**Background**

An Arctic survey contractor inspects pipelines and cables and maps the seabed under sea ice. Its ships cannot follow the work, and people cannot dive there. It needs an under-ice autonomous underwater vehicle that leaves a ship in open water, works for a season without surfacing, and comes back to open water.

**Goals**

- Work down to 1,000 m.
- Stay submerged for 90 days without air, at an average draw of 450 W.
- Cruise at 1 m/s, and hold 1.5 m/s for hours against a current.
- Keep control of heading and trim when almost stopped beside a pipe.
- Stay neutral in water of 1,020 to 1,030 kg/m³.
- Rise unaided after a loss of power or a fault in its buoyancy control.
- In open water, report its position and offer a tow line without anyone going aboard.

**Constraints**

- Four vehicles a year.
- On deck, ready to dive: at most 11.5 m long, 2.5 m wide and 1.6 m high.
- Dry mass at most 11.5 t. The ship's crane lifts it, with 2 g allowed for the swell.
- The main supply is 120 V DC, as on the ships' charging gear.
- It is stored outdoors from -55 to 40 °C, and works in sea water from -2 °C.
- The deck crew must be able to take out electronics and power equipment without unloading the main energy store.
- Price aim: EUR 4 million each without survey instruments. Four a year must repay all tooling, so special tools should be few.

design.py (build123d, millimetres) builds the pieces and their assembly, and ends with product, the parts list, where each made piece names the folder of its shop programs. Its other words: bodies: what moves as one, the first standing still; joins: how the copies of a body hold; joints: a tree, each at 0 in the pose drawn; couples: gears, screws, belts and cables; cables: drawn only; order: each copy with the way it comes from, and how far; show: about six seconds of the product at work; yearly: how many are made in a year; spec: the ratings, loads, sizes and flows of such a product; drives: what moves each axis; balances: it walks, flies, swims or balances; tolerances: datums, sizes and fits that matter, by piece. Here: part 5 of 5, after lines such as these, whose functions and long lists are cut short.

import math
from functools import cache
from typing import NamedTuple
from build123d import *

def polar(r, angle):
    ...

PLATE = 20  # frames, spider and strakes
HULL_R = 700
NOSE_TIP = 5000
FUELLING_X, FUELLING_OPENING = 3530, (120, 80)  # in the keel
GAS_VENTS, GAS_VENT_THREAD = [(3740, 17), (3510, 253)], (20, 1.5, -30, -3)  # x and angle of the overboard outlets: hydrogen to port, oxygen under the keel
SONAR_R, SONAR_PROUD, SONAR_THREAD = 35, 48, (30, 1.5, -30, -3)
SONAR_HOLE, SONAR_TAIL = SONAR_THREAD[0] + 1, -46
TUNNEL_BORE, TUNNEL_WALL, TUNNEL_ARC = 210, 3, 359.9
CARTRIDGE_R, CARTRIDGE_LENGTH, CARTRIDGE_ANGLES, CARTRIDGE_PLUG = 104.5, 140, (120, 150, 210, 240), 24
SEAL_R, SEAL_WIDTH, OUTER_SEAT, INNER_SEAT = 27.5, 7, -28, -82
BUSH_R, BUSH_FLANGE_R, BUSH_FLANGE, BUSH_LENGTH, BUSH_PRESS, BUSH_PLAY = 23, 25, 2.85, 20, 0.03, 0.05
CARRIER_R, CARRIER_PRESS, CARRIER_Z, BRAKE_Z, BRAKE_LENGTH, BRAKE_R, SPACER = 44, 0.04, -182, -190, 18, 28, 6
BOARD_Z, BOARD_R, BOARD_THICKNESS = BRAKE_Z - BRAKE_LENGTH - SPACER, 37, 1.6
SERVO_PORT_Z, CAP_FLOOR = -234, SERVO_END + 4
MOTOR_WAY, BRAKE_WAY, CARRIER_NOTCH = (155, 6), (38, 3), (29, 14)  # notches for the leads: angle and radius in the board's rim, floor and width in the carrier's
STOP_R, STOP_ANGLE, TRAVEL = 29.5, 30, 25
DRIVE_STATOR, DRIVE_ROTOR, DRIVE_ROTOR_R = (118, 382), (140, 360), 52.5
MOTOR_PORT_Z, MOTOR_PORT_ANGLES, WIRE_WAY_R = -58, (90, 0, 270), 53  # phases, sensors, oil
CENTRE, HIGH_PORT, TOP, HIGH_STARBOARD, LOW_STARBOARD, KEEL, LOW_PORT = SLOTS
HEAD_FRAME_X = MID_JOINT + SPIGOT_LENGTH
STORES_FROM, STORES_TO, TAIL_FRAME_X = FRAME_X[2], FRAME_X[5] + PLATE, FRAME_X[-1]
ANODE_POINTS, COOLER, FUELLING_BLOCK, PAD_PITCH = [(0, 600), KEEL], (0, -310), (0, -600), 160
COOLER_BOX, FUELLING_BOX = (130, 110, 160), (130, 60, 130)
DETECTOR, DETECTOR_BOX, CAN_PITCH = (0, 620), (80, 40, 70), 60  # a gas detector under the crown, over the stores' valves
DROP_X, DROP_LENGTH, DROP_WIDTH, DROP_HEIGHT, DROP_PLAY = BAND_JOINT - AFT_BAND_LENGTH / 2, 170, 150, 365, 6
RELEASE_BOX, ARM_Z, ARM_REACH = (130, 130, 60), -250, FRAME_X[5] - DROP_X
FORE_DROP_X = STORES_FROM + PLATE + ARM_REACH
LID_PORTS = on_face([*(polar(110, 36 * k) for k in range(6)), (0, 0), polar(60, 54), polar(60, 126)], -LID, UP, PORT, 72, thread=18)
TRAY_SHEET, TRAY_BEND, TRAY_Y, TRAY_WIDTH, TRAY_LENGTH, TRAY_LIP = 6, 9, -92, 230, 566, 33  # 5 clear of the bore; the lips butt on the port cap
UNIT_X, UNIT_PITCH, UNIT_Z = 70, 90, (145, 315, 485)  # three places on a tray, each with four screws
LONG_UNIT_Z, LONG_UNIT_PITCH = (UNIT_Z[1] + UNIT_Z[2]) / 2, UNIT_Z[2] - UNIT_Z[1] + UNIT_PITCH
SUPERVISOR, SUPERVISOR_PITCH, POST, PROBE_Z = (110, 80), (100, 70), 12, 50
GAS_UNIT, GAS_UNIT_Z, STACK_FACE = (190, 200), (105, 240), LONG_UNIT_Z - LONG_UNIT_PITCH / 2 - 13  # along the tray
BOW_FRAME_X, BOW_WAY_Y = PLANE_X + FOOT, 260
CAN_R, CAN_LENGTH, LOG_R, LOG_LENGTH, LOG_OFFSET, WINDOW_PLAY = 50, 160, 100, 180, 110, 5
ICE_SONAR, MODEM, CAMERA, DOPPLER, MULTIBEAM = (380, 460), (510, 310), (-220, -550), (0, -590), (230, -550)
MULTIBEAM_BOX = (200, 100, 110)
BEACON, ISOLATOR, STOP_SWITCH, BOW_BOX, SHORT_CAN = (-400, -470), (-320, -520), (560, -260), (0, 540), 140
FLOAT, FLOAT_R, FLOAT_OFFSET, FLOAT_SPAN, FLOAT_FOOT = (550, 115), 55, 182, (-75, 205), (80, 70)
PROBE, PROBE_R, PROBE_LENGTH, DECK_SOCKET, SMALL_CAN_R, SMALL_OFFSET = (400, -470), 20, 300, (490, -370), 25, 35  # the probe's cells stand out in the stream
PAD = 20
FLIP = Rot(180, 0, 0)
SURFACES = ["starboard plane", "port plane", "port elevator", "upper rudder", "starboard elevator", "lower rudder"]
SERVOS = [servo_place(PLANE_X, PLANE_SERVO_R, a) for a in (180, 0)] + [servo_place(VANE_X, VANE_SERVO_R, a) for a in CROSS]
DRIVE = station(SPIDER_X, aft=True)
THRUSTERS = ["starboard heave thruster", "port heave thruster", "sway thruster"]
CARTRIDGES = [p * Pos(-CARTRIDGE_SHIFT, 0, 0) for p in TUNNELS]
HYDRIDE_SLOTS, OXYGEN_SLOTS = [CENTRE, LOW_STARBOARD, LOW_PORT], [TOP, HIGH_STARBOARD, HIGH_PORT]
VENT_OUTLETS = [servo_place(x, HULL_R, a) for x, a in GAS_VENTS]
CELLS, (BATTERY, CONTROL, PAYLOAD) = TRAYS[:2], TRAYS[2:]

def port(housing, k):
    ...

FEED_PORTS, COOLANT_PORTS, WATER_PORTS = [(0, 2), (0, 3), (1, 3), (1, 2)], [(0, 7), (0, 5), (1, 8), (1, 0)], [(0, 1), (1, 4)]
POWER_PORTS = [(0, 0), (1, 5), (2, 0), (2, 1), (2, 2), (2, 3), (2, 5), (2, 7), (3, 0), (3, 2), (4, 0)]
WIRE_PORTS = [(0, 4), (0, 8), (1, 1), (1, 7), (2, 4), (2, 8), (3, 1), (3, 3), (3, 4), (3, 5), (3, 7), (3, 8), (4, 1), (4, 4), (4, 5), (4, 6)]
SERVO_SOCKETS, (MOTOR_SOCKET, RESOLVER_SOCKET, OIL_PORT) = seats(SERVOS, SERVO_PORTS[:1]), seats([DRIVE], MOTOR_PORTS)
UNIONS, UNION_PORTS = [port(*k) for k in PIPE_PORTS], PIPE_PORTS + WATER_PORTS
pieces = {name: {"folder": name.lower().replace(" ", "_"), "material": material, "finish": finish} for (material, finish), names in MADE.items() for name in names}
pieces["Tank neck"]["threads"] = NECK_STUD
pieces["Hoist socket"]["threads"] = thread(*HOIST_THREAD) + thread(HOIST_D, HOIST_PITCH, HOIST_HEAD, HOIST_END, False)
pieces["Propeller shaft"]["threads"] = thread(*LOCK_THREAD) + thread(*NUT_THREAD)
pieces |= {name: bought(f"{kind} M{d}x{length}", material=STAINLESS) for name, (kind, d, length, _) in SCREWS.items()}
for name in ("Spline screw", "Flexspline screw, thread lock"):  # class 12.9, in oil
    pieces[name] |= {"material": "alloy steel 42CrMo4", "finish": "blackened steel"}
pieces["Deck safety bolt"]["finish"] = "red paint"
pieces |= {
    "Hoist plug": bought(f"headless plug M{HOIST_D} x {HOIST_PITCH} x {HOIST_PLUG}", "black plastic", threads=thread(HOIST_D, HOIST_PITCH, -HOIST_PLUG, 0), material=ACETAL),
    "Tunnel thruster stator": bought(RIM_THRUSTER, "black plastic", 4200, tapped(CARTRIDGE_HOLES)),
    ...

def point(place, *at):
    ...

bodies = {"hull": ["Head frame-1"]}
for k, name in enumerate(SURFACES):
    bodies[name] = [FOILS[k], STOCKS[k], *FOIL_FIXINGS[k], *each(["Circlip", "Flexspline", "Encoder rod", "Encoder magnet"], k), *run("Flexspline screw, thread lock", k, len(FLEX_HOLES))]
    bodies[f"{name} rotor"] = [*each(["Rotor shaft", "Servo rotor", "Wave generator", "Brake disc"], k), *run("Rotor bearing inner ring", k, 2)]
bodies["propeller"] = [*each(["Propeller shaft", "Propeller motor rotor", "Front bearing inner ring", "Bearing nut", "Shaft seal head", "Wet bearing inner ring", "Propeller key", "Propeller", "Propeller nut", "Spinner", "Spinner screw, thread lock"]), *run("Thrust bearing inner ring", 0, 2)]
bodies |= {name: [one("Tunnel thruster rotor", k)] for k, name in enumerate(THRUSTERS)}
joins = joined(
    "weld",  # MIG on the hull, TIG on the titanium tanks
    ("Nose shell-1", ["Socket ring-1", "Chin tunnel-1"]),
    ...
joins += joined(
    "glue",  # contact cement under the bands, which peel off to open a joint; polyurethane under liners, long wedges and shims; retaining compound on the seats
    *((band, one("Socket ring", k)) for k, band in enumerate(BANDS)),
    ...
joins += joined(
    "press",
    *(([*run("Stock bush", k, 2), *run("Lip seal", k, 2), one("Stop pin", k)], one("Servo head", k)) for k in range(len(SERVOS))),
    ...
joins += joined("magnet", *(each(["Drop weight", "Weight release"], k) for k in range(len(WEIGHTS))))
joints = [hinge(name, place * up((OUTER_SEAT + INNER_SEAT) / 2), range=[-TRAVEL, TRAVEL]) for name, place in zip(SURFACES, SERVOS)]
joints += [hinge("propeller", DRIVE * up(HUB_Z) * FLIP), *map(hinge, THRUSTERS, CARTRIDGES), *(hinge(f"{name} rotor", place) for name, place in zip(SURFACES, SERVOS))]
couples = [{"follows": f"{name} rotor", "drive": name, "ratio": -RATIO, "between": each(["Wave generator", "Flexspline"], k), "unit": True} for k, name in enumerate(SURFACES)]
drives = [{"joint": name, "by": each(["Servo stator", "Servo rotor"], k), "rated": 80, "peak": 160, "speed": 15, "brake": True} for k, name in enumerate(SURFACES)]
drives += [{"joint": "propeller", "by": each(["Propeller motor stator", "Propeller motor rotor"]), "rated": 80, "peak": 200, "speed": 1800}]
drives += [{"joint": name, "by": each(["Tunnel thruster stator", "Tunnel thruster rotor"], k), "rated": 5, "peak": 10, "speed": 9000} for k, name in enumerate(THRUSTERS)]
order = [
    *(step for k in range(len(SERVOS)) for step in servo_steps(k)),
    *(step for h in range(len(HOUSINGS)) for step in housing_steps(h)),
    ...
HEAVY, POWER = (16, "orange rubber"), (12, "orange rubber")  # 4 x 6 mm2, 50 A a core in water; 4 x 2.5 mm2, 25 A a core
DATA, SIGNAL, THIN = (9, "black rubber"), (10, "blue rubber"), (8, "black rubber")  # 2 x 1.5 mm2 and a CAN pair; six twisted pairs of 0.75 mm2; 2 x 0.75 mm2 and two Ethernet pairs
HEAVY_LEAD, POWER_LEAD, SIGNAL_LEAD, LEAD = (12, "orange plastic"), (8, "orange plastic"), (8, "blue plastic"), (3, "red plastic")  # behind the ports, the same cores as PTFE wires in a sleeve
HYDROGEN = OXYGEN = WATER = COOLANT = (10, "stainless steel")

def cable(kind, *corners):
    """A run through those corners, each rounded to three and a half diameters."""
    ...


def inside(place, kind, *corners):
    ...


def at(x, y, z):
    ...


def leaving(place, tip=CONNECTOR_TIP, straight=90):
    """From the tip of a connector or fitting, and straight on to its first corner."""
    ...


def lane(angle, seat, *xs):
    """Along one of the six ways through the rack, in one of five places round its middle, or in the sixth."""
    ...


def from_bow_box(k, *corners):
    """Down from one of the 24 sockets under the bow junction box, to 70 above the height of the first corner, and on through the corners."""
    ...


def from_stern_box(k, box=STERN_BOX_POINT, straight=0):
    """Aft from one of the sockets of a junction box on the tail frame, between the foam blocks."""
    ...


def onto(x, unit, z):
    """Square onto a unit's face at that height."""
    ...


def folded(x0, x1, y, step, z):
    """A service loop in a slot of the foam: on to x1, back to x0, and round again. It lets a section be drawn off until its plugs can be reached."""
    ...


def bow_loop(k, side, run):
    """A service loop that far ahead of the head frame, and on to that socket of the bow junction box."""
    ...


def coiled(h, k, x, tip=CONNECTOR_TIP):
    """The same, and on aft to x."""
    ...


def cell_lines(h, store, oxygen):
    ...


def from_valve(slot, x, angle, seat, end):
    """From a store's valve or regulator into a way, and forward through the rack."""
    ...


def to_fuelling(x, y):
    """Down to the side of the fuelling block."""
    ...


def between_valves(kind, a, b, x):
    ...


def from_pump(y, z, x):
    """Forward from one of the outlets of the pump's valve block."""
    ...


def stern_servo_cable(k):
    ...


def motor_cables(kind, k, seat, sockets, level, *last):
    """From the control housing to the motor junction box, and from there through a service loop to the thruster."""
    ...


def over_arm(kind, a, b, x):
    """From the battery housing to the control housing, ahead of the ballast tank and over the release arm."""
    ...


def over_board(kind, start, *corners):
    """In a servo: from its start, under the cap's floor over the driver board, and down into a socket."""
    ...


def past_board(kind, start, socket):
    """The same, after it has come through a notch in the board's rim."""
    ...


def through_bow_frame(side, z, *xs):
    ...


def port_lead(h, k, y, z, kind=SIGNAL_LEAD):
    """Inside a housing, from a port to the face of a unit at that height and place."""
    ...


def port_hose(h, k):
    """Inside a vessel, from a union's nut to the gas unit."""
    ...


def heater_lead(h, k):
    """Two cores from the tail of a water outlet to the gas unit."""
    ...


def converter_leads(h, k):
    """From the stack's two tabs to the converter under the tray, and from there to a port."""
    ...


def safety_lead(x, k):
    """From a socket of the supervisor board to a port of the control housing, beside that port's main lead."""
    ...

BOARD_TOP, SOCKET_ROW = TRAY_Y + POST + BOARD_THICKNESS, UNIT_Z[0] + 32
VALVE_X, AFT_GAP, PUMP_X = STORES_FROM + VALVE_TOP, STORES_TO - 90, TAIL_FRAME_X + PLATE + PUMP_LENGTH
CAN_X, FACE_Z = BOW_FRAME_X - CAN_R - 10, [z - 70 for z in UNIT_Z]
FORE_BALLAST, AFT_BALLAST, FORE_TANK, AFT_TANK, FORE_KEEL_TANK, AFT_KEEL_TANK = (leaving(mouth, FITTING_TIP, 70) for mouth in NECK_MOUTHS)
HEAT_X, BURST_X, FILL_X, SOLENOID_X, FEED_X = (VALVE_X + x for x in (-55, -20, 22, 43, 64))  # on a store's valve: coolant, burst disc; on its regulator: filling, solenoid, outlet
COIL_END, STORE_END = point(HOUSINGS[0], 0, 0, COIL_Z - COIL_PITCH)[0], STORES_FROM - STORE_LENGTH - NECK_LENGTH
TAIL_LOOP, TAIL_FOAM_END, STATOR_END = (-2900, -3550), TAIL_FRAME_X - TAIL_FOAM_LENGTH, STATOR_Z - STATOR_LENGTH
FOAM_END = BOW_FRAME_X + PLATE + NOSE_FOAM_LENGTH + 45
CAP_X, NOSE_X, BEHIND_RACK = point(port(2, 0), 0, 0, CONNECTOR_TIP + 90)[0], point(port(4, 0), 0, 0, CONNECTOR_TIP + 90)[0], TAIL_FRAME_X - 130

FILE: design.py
# Rails
#   120 V: the 30 Ah battery, and two 2 kW stacks, each through its converter, which holds the charging voltage and blocks back-feed (17 A; POWER, two cores a pole).
#   Isolation: the coil of the battery's own two-pole contactor runs through the isolator plug under the bow (two cores of the hotel's POWER, then THIN).
#     With the plug out, or the bow unplugged, every rail and socket is dead, the gas valves and converters are shut, and nothing drains the battery.
#   Behind the power unit's main contactor, only what moves:
#     Propeller inverter, 48 A peak, fuse 60 A: HEAVY, two cores a pole. Its three phases go on in HEAVY, Hall sensors and resolver (11 cores) in SIGNAL, both through the motor junction box.
#     Bow junction box, 48 A peak, fuse 60 A: HEAVY, two cores a pole. From there, DATA and a 16 A fuse to each tunnel thruster's driver (7 A, 14 A peak), and two cores of POWER to the bow converter's 48 V side.
#     48 V for six servos, 3 A each, 6 A peak: aft from the power unit, fuse 30 A, in two cores of the stern's HEAVY; forward from the bow converter, in the other two of its POWER; then DATA to each.
#       Each servo's driver board feeds its stator and its 24 V brake, and reads its Hall sensors and the encoder magnet on the stock's rod.
#   Ahead of the main contactor, the hotel rail, which a stop leaves on:
#     120 V forward, 2 A, fuse 5 A: the other two cores of the hotel's POWER to the bow junction box, then DATA to the bow converter's 24 V side.
#     24 V forward, 6 A, from the bow converter: gyro and survey computer; DATA to the bow junction box and its Ethernet switch; THIN to modem, probe, sonars, camera, Doppler log, gas detector and the float's release.
#     Ballast pump and its six valves, 120 V 7 A, fuse 10 A: the other two cores of the stern's HEAVY, then DATA.
#     24 V aft, 5 A, from the power unit: mission computer, supervisor board, gas units and water outlets.
#   Pairs in the SIGNAL cables of the control housing:
#     to the battery housing: 24 V, contactor coil, CAN, charging (two pairs); to each fuel cell: 24 V, gas valves, CAN;
#     to the bow: stop switch, CAN, Ethernet (two), charging from the deck socket (two; 5 A, through a diode, so that the socket's pins are dead); to the stern: CAN.
#   CAN: one bus at 125 kbit/s from the bow junction box through the control housing to the stern junction box. Each box ends it with 120 ohm; no board or unit on it has a terminator.
#   Stop circuit: the magnetic stop switch, the control housing's leak probe and the watchdog reach the supervisor board; the other probes and the gas detector report over CAN.
#     The board holds the main contactor and the valves of the six regulators, one on each store; a gas unit's own sensors shut its inlet valves. The vessels are filled with nitrogen.
#     When the board lets go, propeller, thrusters and servos lose their supply, the brakes close and the gas is shut in at each store. Modem, navigation and pump go on working, and a restart can be ordered.
#     Each weight release has its own cell and its own cable (THIN). Under water it lets go on command, a minute after the hotel rail dies, or at 1,020 m. The beacon and the float have their own cells too.
cables = [
    # Gas: every store is shut in by the valve and the filling check valve in its regulator. The outlets are joined at 3 bar
    *cell_lines(0, LOW_STARBOARD, HIGH_STARBOARD),
    *cell_lines(1, LOW_PORT, HIGH_PORT),
    *(between_valves(kind, slots[0], slot, x) for kind, slots in ((HYDROGEN, HYDRIDE_SLOTS), (OXYGEN, OXYGEN_SLOTS)) for slot in slots[1:] for x in (BURST_X, FILL_X, FEED_X)),
    cable(HYDROGEN, *from_valve(CENTRE, FILL_X, 240, 3, FUELLING_X + 10), *to_fuelling(FUELLING_X + 10, -140)),
    cable(OXYGEN, *from_valve(TOP, FILL_X, 120, 0, FUELLING_X - 40), at(FUELLING_X - 40, -190, 0), *to_fuelling(FUELLING_X - 40, -190)),
    # Burst discs and the vessels' relief valves vent overboard, hydrogen and oxygen on opposite sides
    cable(HYDROGEN, *from_valve(CENTRE, BURST_X, 0, 2, GAS_VENTS[0][0] - 30), at(GAS_VENTS[0][0] - 30, 260, 185), *leaving(VENT_OUTLETS[0] * FLIP, 42, 60)[::-1]),
    cable(OXYGEN, *from_valve(TOP, BURST_X, 120, 3, 3650), at(3650, -205, -100), at(3650, -205, -480), *leaving(VENT_OUTLETS[1] * FLIP, 42, 50)[::-1]),
    # Coolant runs from the stacks through the three hydride stores, which take 0.2 kW of its heat for each kW made, then by the fuelling block to the cooler and back.
    # While the stores are filled, a deck chiller at the fuelling block carries their heat off
    *(between_valves(COOLANT, CENTRE, slot, HEAT_X) for slot in HYDRIDE_SLOTS[1:]),
    *(cable(COOLANT, at(STORE_END, *slot), at(STORE_END - 36, *slot), at(STORE_END - 36, *CENTRE), at(STORE_END, *CENTRE)) for slot in HYDRIDE_SLOTS[1:]),
    cable(COOLANT, at(STORE_END, *CENTRE), at(STORE_END - 36, *CENTRE), *lane(0, 4, STORE_END - 36, FUELLING_X - 45), *to_fuelling(FUELLING_X - 45, 150)),
    cable(COOLANT, at(FUELLING_X, 0, FUELLING_BLOCK[1] + FUELLING_BOX[1] / 2), at(FUELLING_X, 0, COOLER[1] - COOLER_BOX[1] / 2)),
    cable(COOLANT, *from_valve(CENTRE, HEAT_X, 0, 3, FUELLING_X + 30), *to_fuelling(FUELLING_X + 30, 170)),
    # Product water would freeze in a pipe or tank, so it leaves warm by the outlets in the caps. Sea water takes its place, 476 L in four tanks of 514 L,
    # against a cushion of nitrogen. These and the two ballast tanks each have their own valve and pipe, so that no water runs from one to another; they are filled in turn
    cable(WATER, *from_pump(-50, 0, DROP_X - 180), *lane(240, 4, DROP_X - 180, FORE_BALLAST[1][0]), *FORE_BALLAST[::-1]),
    cable(WATER, *from_pump(0, 80, PUMP_X + 50), *lane(240, 4, PUMP_X + 50, AFT_BALLAST[1][0]), *AFT_BALLAST[::-1]),
    cable(WATER, *from_pump(50, 50, DROP_X - 180), *lane(300, 4, DROP_X - 180, FORE_TANK[1][0]), at(FORE_TANK[1][0], 200, -120), at(FORE_TANK[1][0], 0, 250), *FORE_TANK[::-1]),
    cable(WATER, *from_pump(-70, 50, PUMP_X + 70), *lane(240, 3, PUMP_X + 70, AFT_TANK[1][0]), at(AFT_TANK[1][0], -130, 100), at(AFT_TANK[1][0], 0, 215), *AFT_TANK[::-1]),
    cable(WATER, *from_pump(70, 0, PUMP_X + 90), *(at(x, 115, KEEL[1]) for x in (DROP_X - 160, DROP_X + 100)), *lane(300, 3, DROP_X + 100, FORE_KEEL_TANK[1][0]), *FORE_KEEL_TANK[::-1]),
    cable(WATER, *from_pump(50, -50, PUMP_X + 90), *(at(x, 130, KEEL[1] - 50) for x in (DROP_X - 160, AFT_KEEL_TANK[1][0])), *AFT_KEEL_TANK[::-1]),
    # Fuel cells to battery and control, battery to control and to the after weight release
    cable(POWER, *coiled(0, 0, COIL_END - 88), *lane(240, 2, COIL_END - 88, AFT_GAP + 40), *leaving(port(2, 1), straight=330)[::-1]),
    cable(POWER, *coiled(1, 5, COIL_END - 88), *(at(COIL_END - 88, y, ARM_Z - 30) for y in (150, -40)), *lane(240, 0, COIL_END - 88, AFT_GAP - 20), *leaving(port(2, 0), straight=270)[::-1]),
    cable(SIGNAL, *coiled(0, 4, COIL_END - 104), *(at(COIL_END - 104, y, ARM_Z - 50) for y in (-180, 40)), *lane(300, 2, COIL_END - 104, AFT_GAP), *leaving(port(3, 5), straight=140)[::-1]),
    cable(SIGNAL, *coiled(1, 1, COIL_END - 104), *lane(300, 0, COIL_END - 104, AFT_GAP), *leaving(port(3, 4), straight=170)[::-1]),
    over_arm(HEAVY, 3, 2, AFT_GAP - 70),
    over_arm(SIGNAL, 4, 1, AFT_GAP - 40),
    cable(THIN, *leaving(port(2, 8), straight=130), *(at(DROP_X, y, ARM_Z - PAD - RELEASE_BOX[2] / 2) for y in (-200, -RELEASE_BOX[1] / 2))),
    # Bow
    cable(HEAVY, *leaving(port(2, 2), straight=220), *lane(180, 0, AFT_GAP, HEAD_FRAME_X + 80), *bow_loop(4, -1, 80)),
    cable(POWER, *leaving(port(2, 7), straight=290), *lane(180, 2, AFT_GAP + 30, HEAD_FRAME_X + 110), *bow_loop(2, -1, 110)),  # hotel
    cable(SIGNAL, *leaving(port(3, 3), straight=220), *lane(0, 1, AFT_GAP, HEAD_FRAME_X + 80), *bow_loop(18, 1, 80)),
    cable(THIN, *(at(x, *DETECTOR) for x in (STORES_FROM + PLATE + DETECTOR_BOX[2], FEED_X + 26)), *lane(60, 0, FEED_X + 26, HEAD_FRAME_X + 100), *bow_loop(20, 1, 100)),
    cable(THIN, *(at(FORE_DROP_X, y, ARM_Z - PAD - RELEASE_BOX[2] / 2) for y in (RELEASE_BOX[1] / 2, 105)), *lane(300, 3, FORE_DROP_X, HEAD_FRAME_X + 120), *bow_loop(16, 1, 120)),
    *(cable(DATA, *from_bow_box(k, *leaving(socket)[::-1])) for k, socket in zip((0, 15), SERVO_SOCKETS)),
    *(cable(DATA, *from_bow_box(k, *(point(place, -r, 0, 0) for r in (TUNNEL_BORE, CARTRIDGE_R)))) for k, place in zip((6, 14), CARTRIDGES)),
    cable(DATA, *from_bow_box(1, *through_bow_frame(-1, -12), *folded(3950, 4400, -BOW_WAY_Y, -80, -12), at(FOAM_END, -400, -12), *(point(CARTRIDGES[2], -r, 0, 0) for r in (CARTRIDGE_R + 55, CARTRIDGE_R)))),
    *(cable(kind, *from_bow_box(k, *through_bow_frame(side, z, NOSE_X), *leaving(port(4, n))[::-1])) for kind, k, side, z, n in ((POWER, 3, -1, 15, 0), (DATA, 5, -1, 2, 1), (DATA, 11, 1, -12, 5), (SIGNAL, 13, 1, 12, 4))),
    cable(THIN, *leaving(port(4, 6), straight=140), at(NOSE_X + 50, 340, 0), at(4000, 340, 0), at(4000, 420, 0), at(NOSE_X + 90, 420, 0), at(NOSE_TIP - 150, 0, 0), at(NOSE_TIP + SONAR_TAIL, 0, 0)),
    *(cable(THIN, *from_bow_box(k, *onto(CAN_X, unit, unit[1] - math.copysign(CAN_LENGTH / 2, unit[1])))) for k, unit in ((23, ICE_SONAR), (21, MODEM), (9, CAMERA))),
    *(cable(kind, *from_bow_box(k, at(BOW_FRAME_X - SMALL_OFFSET, unit[0] - math.copysign(60, unit[0]), -130), *onto(BOW_FRAME_X - SMALL_OFFSET, unit, unit[1] + length / 2))) for kind, k, unit, length in ((THIN, 17, PROBE, PROBE_LENGTH), (SIGNAL, 19, DECK_SOCKET, CAN_LENGTH), (THIN, 7, ISOLATOR, SHORT_CAN))),
    cable(THIN, *from_bow_box(8, *onto(BOW_FRAME_X - LOG_OFFSET - 30, DOPPLER, DOPPLER[1] + LOG_LENGTH / 2))),
    cable(THIN, *from_bow_box(10, *onto(CAN_X, MULTIBEAM, MULTIBEAM[1] + MULTIBEAM_BOX[1] / 2))),
    cable(THIN, *from_bow_box(12, at(BOW_FRAME_X - 20, 100, STOP_SWITCH[1]), at(BOW_FRAME_X - 20, STOP_SWITCH[0] - 45, STOP_SWITCH[1]))),
    cable(THIN, *from_bow_box(22, *(at(BOW_FRAME_X - 85, y, FLOAT[1]) for y in (300, FLOAT[0] - FLOAT_FOOT[0] / 2)))),
    # Stern: with the tail drawn back by 1,200, both junction boxes lie open at the sides of the foam, and the loops are unplugged there.
    # With the aft band off too, the plugs of the battery and control housings lie open between the wedges
    cable(HEAVY, *leaving(port(2, 5)), *lane(180, 2, CAP_X, BEHIND_RACK - 60), at(BEHIND_RACK - 60, -100, 0), at(BEHIND_RACK - 60, 200, 0), *from_stern_box(0)[::-1]),
    cable(SIGNAL, *leaving(port(3, 8), straight=120), *lane(0, 0, CAP_X + 30, BEHIND_RACK - 20), *from_stern_box(1)[::-1]),
    cable(DATA, at(PUMP_X - 250, 40, KEEL[1] + 69), *lane(300, 4, PUMP_X - 250, TAIL_FRAME_X - 80), at(BEHIND_RACK - 60, 230, -20), *from_stern_box(2)[::-1]),
    *motor_cables(HEAVY, 0, 0, (4, 0), 20, at(TAIL_FOAM_END - 40, -230, 20), at(TAIL_FOAM_END - 40, -100, 226), *leaving(MOTOR_SOCKET)[::-1]),
    *motor_cables(SIGNAL, 7, 1, (5, 1), -20, *leaving(RESOLVER_SOCKET)[::-1]),
    *map(stern_servo_cable, range(2, len(SERVOS))),
    # Inside the thruster: three phases of 6 mm2, and the sensors' lead
    *(inside(DRIVE, (4, "red plastic"), (x, 75, MOTOR_PORT_Z), (x, WIRE_WAY_R, MOTOR_PORT_Z), (x, WIRE_WAY_R, 90), (x, 58, DRIVE_STATOR[0])) for x in (-4.2, 0, 4.2)),
    inside(DRIVE, (6, "blue plastic"), (75, 0, MOTOR_PORT_Z), (WIRE_WAY_R, 0, MOTOR_PORT_Z), (WIRE_WAY_R, 0, 90), (58, 0, DRIVE_STATOR[0])),
    # Inside the servos: phases, Hall sensors and brake; the supply has a loop, so that it is plugged in before the cap goes on
    *(wire for k in (-1, 0, 1) for wire in past_board((1.5, "yellow plastic"), [(*polar(34.5, MOTOR_WAY[0] - 3 - 3 * k), STATOR_END)], (-29.6, 3.96 * k))),
    *past_board((2.5, "grey plastic"), [(*polar(34.5, MOTOR_WAY[0] + 4.5), STATOR_END)], (-23.4, -21.2)),

    *past_board((2, "blue plastic"), [(*polar(r, BRAKE_WAY[0]), BRAKE_Z - 9) for r in (BRAKE_R, BOARD_R - 0.5)], (31.3, 7)),
    *over_board(LEAD, [(0, 44, SERVO_PORT_Z), (0, 32, SERVO_PORT_Z)], (-14, -8), (0, -28), (22, -12), (9, 27)),
    # Inside the housings
    *(port_lead(h, k, 0.7 * LID_PORTS[k].at[1], GAS_UNIT_Z[0] if h < len(CELLS) else FACE_Z[0]) for h, k in WIRE_PORTS if h < 3),
    *(port_hose(h, k) for h, k in UNION_PORTS),
    *(heater_lead(h, k) for h, k in WATER_PORTS),
    *(lead for h, k in POWER_PORTS[:2] for lead in converter_leads(h, k)),
    *(port_lead(h, k, 0.7 * LID_PORTS[k].at[1], FACE_Z[0], POWER_LEAD if k in (0, 1, 7) else HEAVY_LEAD) for h, k in POWER_PORTS if h == 2),
    *(port_lead(3, k, y, FACE_Z[2], kind) for k, y, kind in ((0, 10, HEAVY_LEAD), (2, 40, HEAVY_LEAD), (7, 10, SIGNAL_LEAD))),
    *(port_lead(3, k, y, FACE_Z[1]) for k, y in ((1, -30), (3, -25), (4, -25), (5, -45), (8, -45))),
    *(port_lead(4, k, -30, FACE_Z[0], POWER_LEAD) for k in (0, 1, 5)),
    *(port_lead(4, k, 62, FACE_Z[2]) for k in (4, 6)),
    *(inside(t, SIGNAL_LEAD, (58, 0, GAS_UNIT_Z[1]), (58, 0, STACK_FACE)) for t in CELLS),
    inside(BATTERY, (20, "orange plastic"), (0, 0, FACE_Z[0] + 140), (0, 0, LONG_UNIT_Z - 157)),  # 2 x 25 mm2
    *(inside(t, THIN, (0, -55, z0), (0, -55, z1)) for t, z0, z1 in ((CONTROL, FACE_Z[1] + 140, FACE_Z[2]), (PAYLOAD, FACE_Z[0] + 140, FACE_Z[1] + 10), (PAYLOAD, FACE_Z[1] + 130, FACE_Z[2]))),
    inside(CONTROL, (5, "grey plastic"), (0, BOARD_TOP, SOCKET_ROW), (0, -45, SOCKET_ROW), (0, -45, FACE_Z[1])),
    *(safety_lead(x, k) for x, k in ((-25, 3), (23, 1), (36, 4), (36, 5))),  # stop switch, contactor, and the valves of each fuel cell
    *(inside(t, LEAD, (0, TRAY_Y - TRAY_SHEET, PROBE_Z), (0, -60, PROBE_Z), (0, -60, face)) for t, face in (*((t, GAS_UNIT_Z[0]) for t in CELLS), (BATTERY, FACE_Z[0]), (PAYLOAD, FACE_Z[0]))),
    inside(CONTROL, LEAD, (0, TRAY_Y - TRAY_SHEET, PROBE_Z), (0, -55, PROBE_Z), (0, -55, UNIT_Z[0] - 32), (0, BOARD_TOP, UNIT_Z[0] - 32)),
]

product = {
    "name": "Under-ice autonomous underwater vehicle",
    "yearly": 4,
    "pieces": pieces,
    "bodies": bodies,
    "joins": joins,
    "joints": joints,
    "couples": couples,
    "drives": drives,
    "balances": True,
    "cables": cables,
    "order": order,
    "tolerances": {  # the seats that are pressed
        "Servo head": {"features": [{"at": [0, BUSH_R, OUTER_SEAT - 10], "size": "H7"}]},
        "Stock bush": {"features": [{"at": [0, BUSH_R + BUSH_PRESS, -10], "size": "js6"}]},
        "Servo case": {"features": [{"at": [0, CARRIER_R, CARRIER_Z - 4], "size": "H7"}]},
        "Servo carrier": {"features": [{"at": [0, CARRIER_R + CARRIER_PRESS, CARRIER_Z - 4], "size": "js6"}]},
    },
    "show": [
        {"move": {"propeller": 360, **dict.fromkeys(THRUSTERS, 720)}, "seconds": 1, "steady": True},
        {"move": {"propeller": 900, **dict(zip(SURFACES, (-TRAVEL, TRAVEL, -TRAVEL, 0, TRAVEL, 0)))}, "seconds": 1.5},
        {"move": {"propeller": 1440, **dict(zip(SURFACES, (0, 0, 0, TRAVEL, 0, -TRAVEL)))}, "seconds": 1.5},
        {"move": {"propeller": 1980, **dict(zip(SURFACES, (TRAVEL, -TRAVEL, TRAVEL, -TRAVEL, -TRAVEL, TRAVEL)))}, "seconds": 1.5},
        {"move": {"propeller": 2160, **dict.fromkeys(SURFACES, 0), **dict.fromkeys(THRUSTERS, 1440)}, "seconds": 1},
    ],
    "spec": {"size": [2 * NOSE_TIP + SONAR_PROUD, None, 2 * HULL_R], "grams": 10000000, "depth_m": 1000, "volts": 120, "watts": 450, "run_hours": 2160, "use": "wet, outdoor", "celsius": [-55, 40]},
}
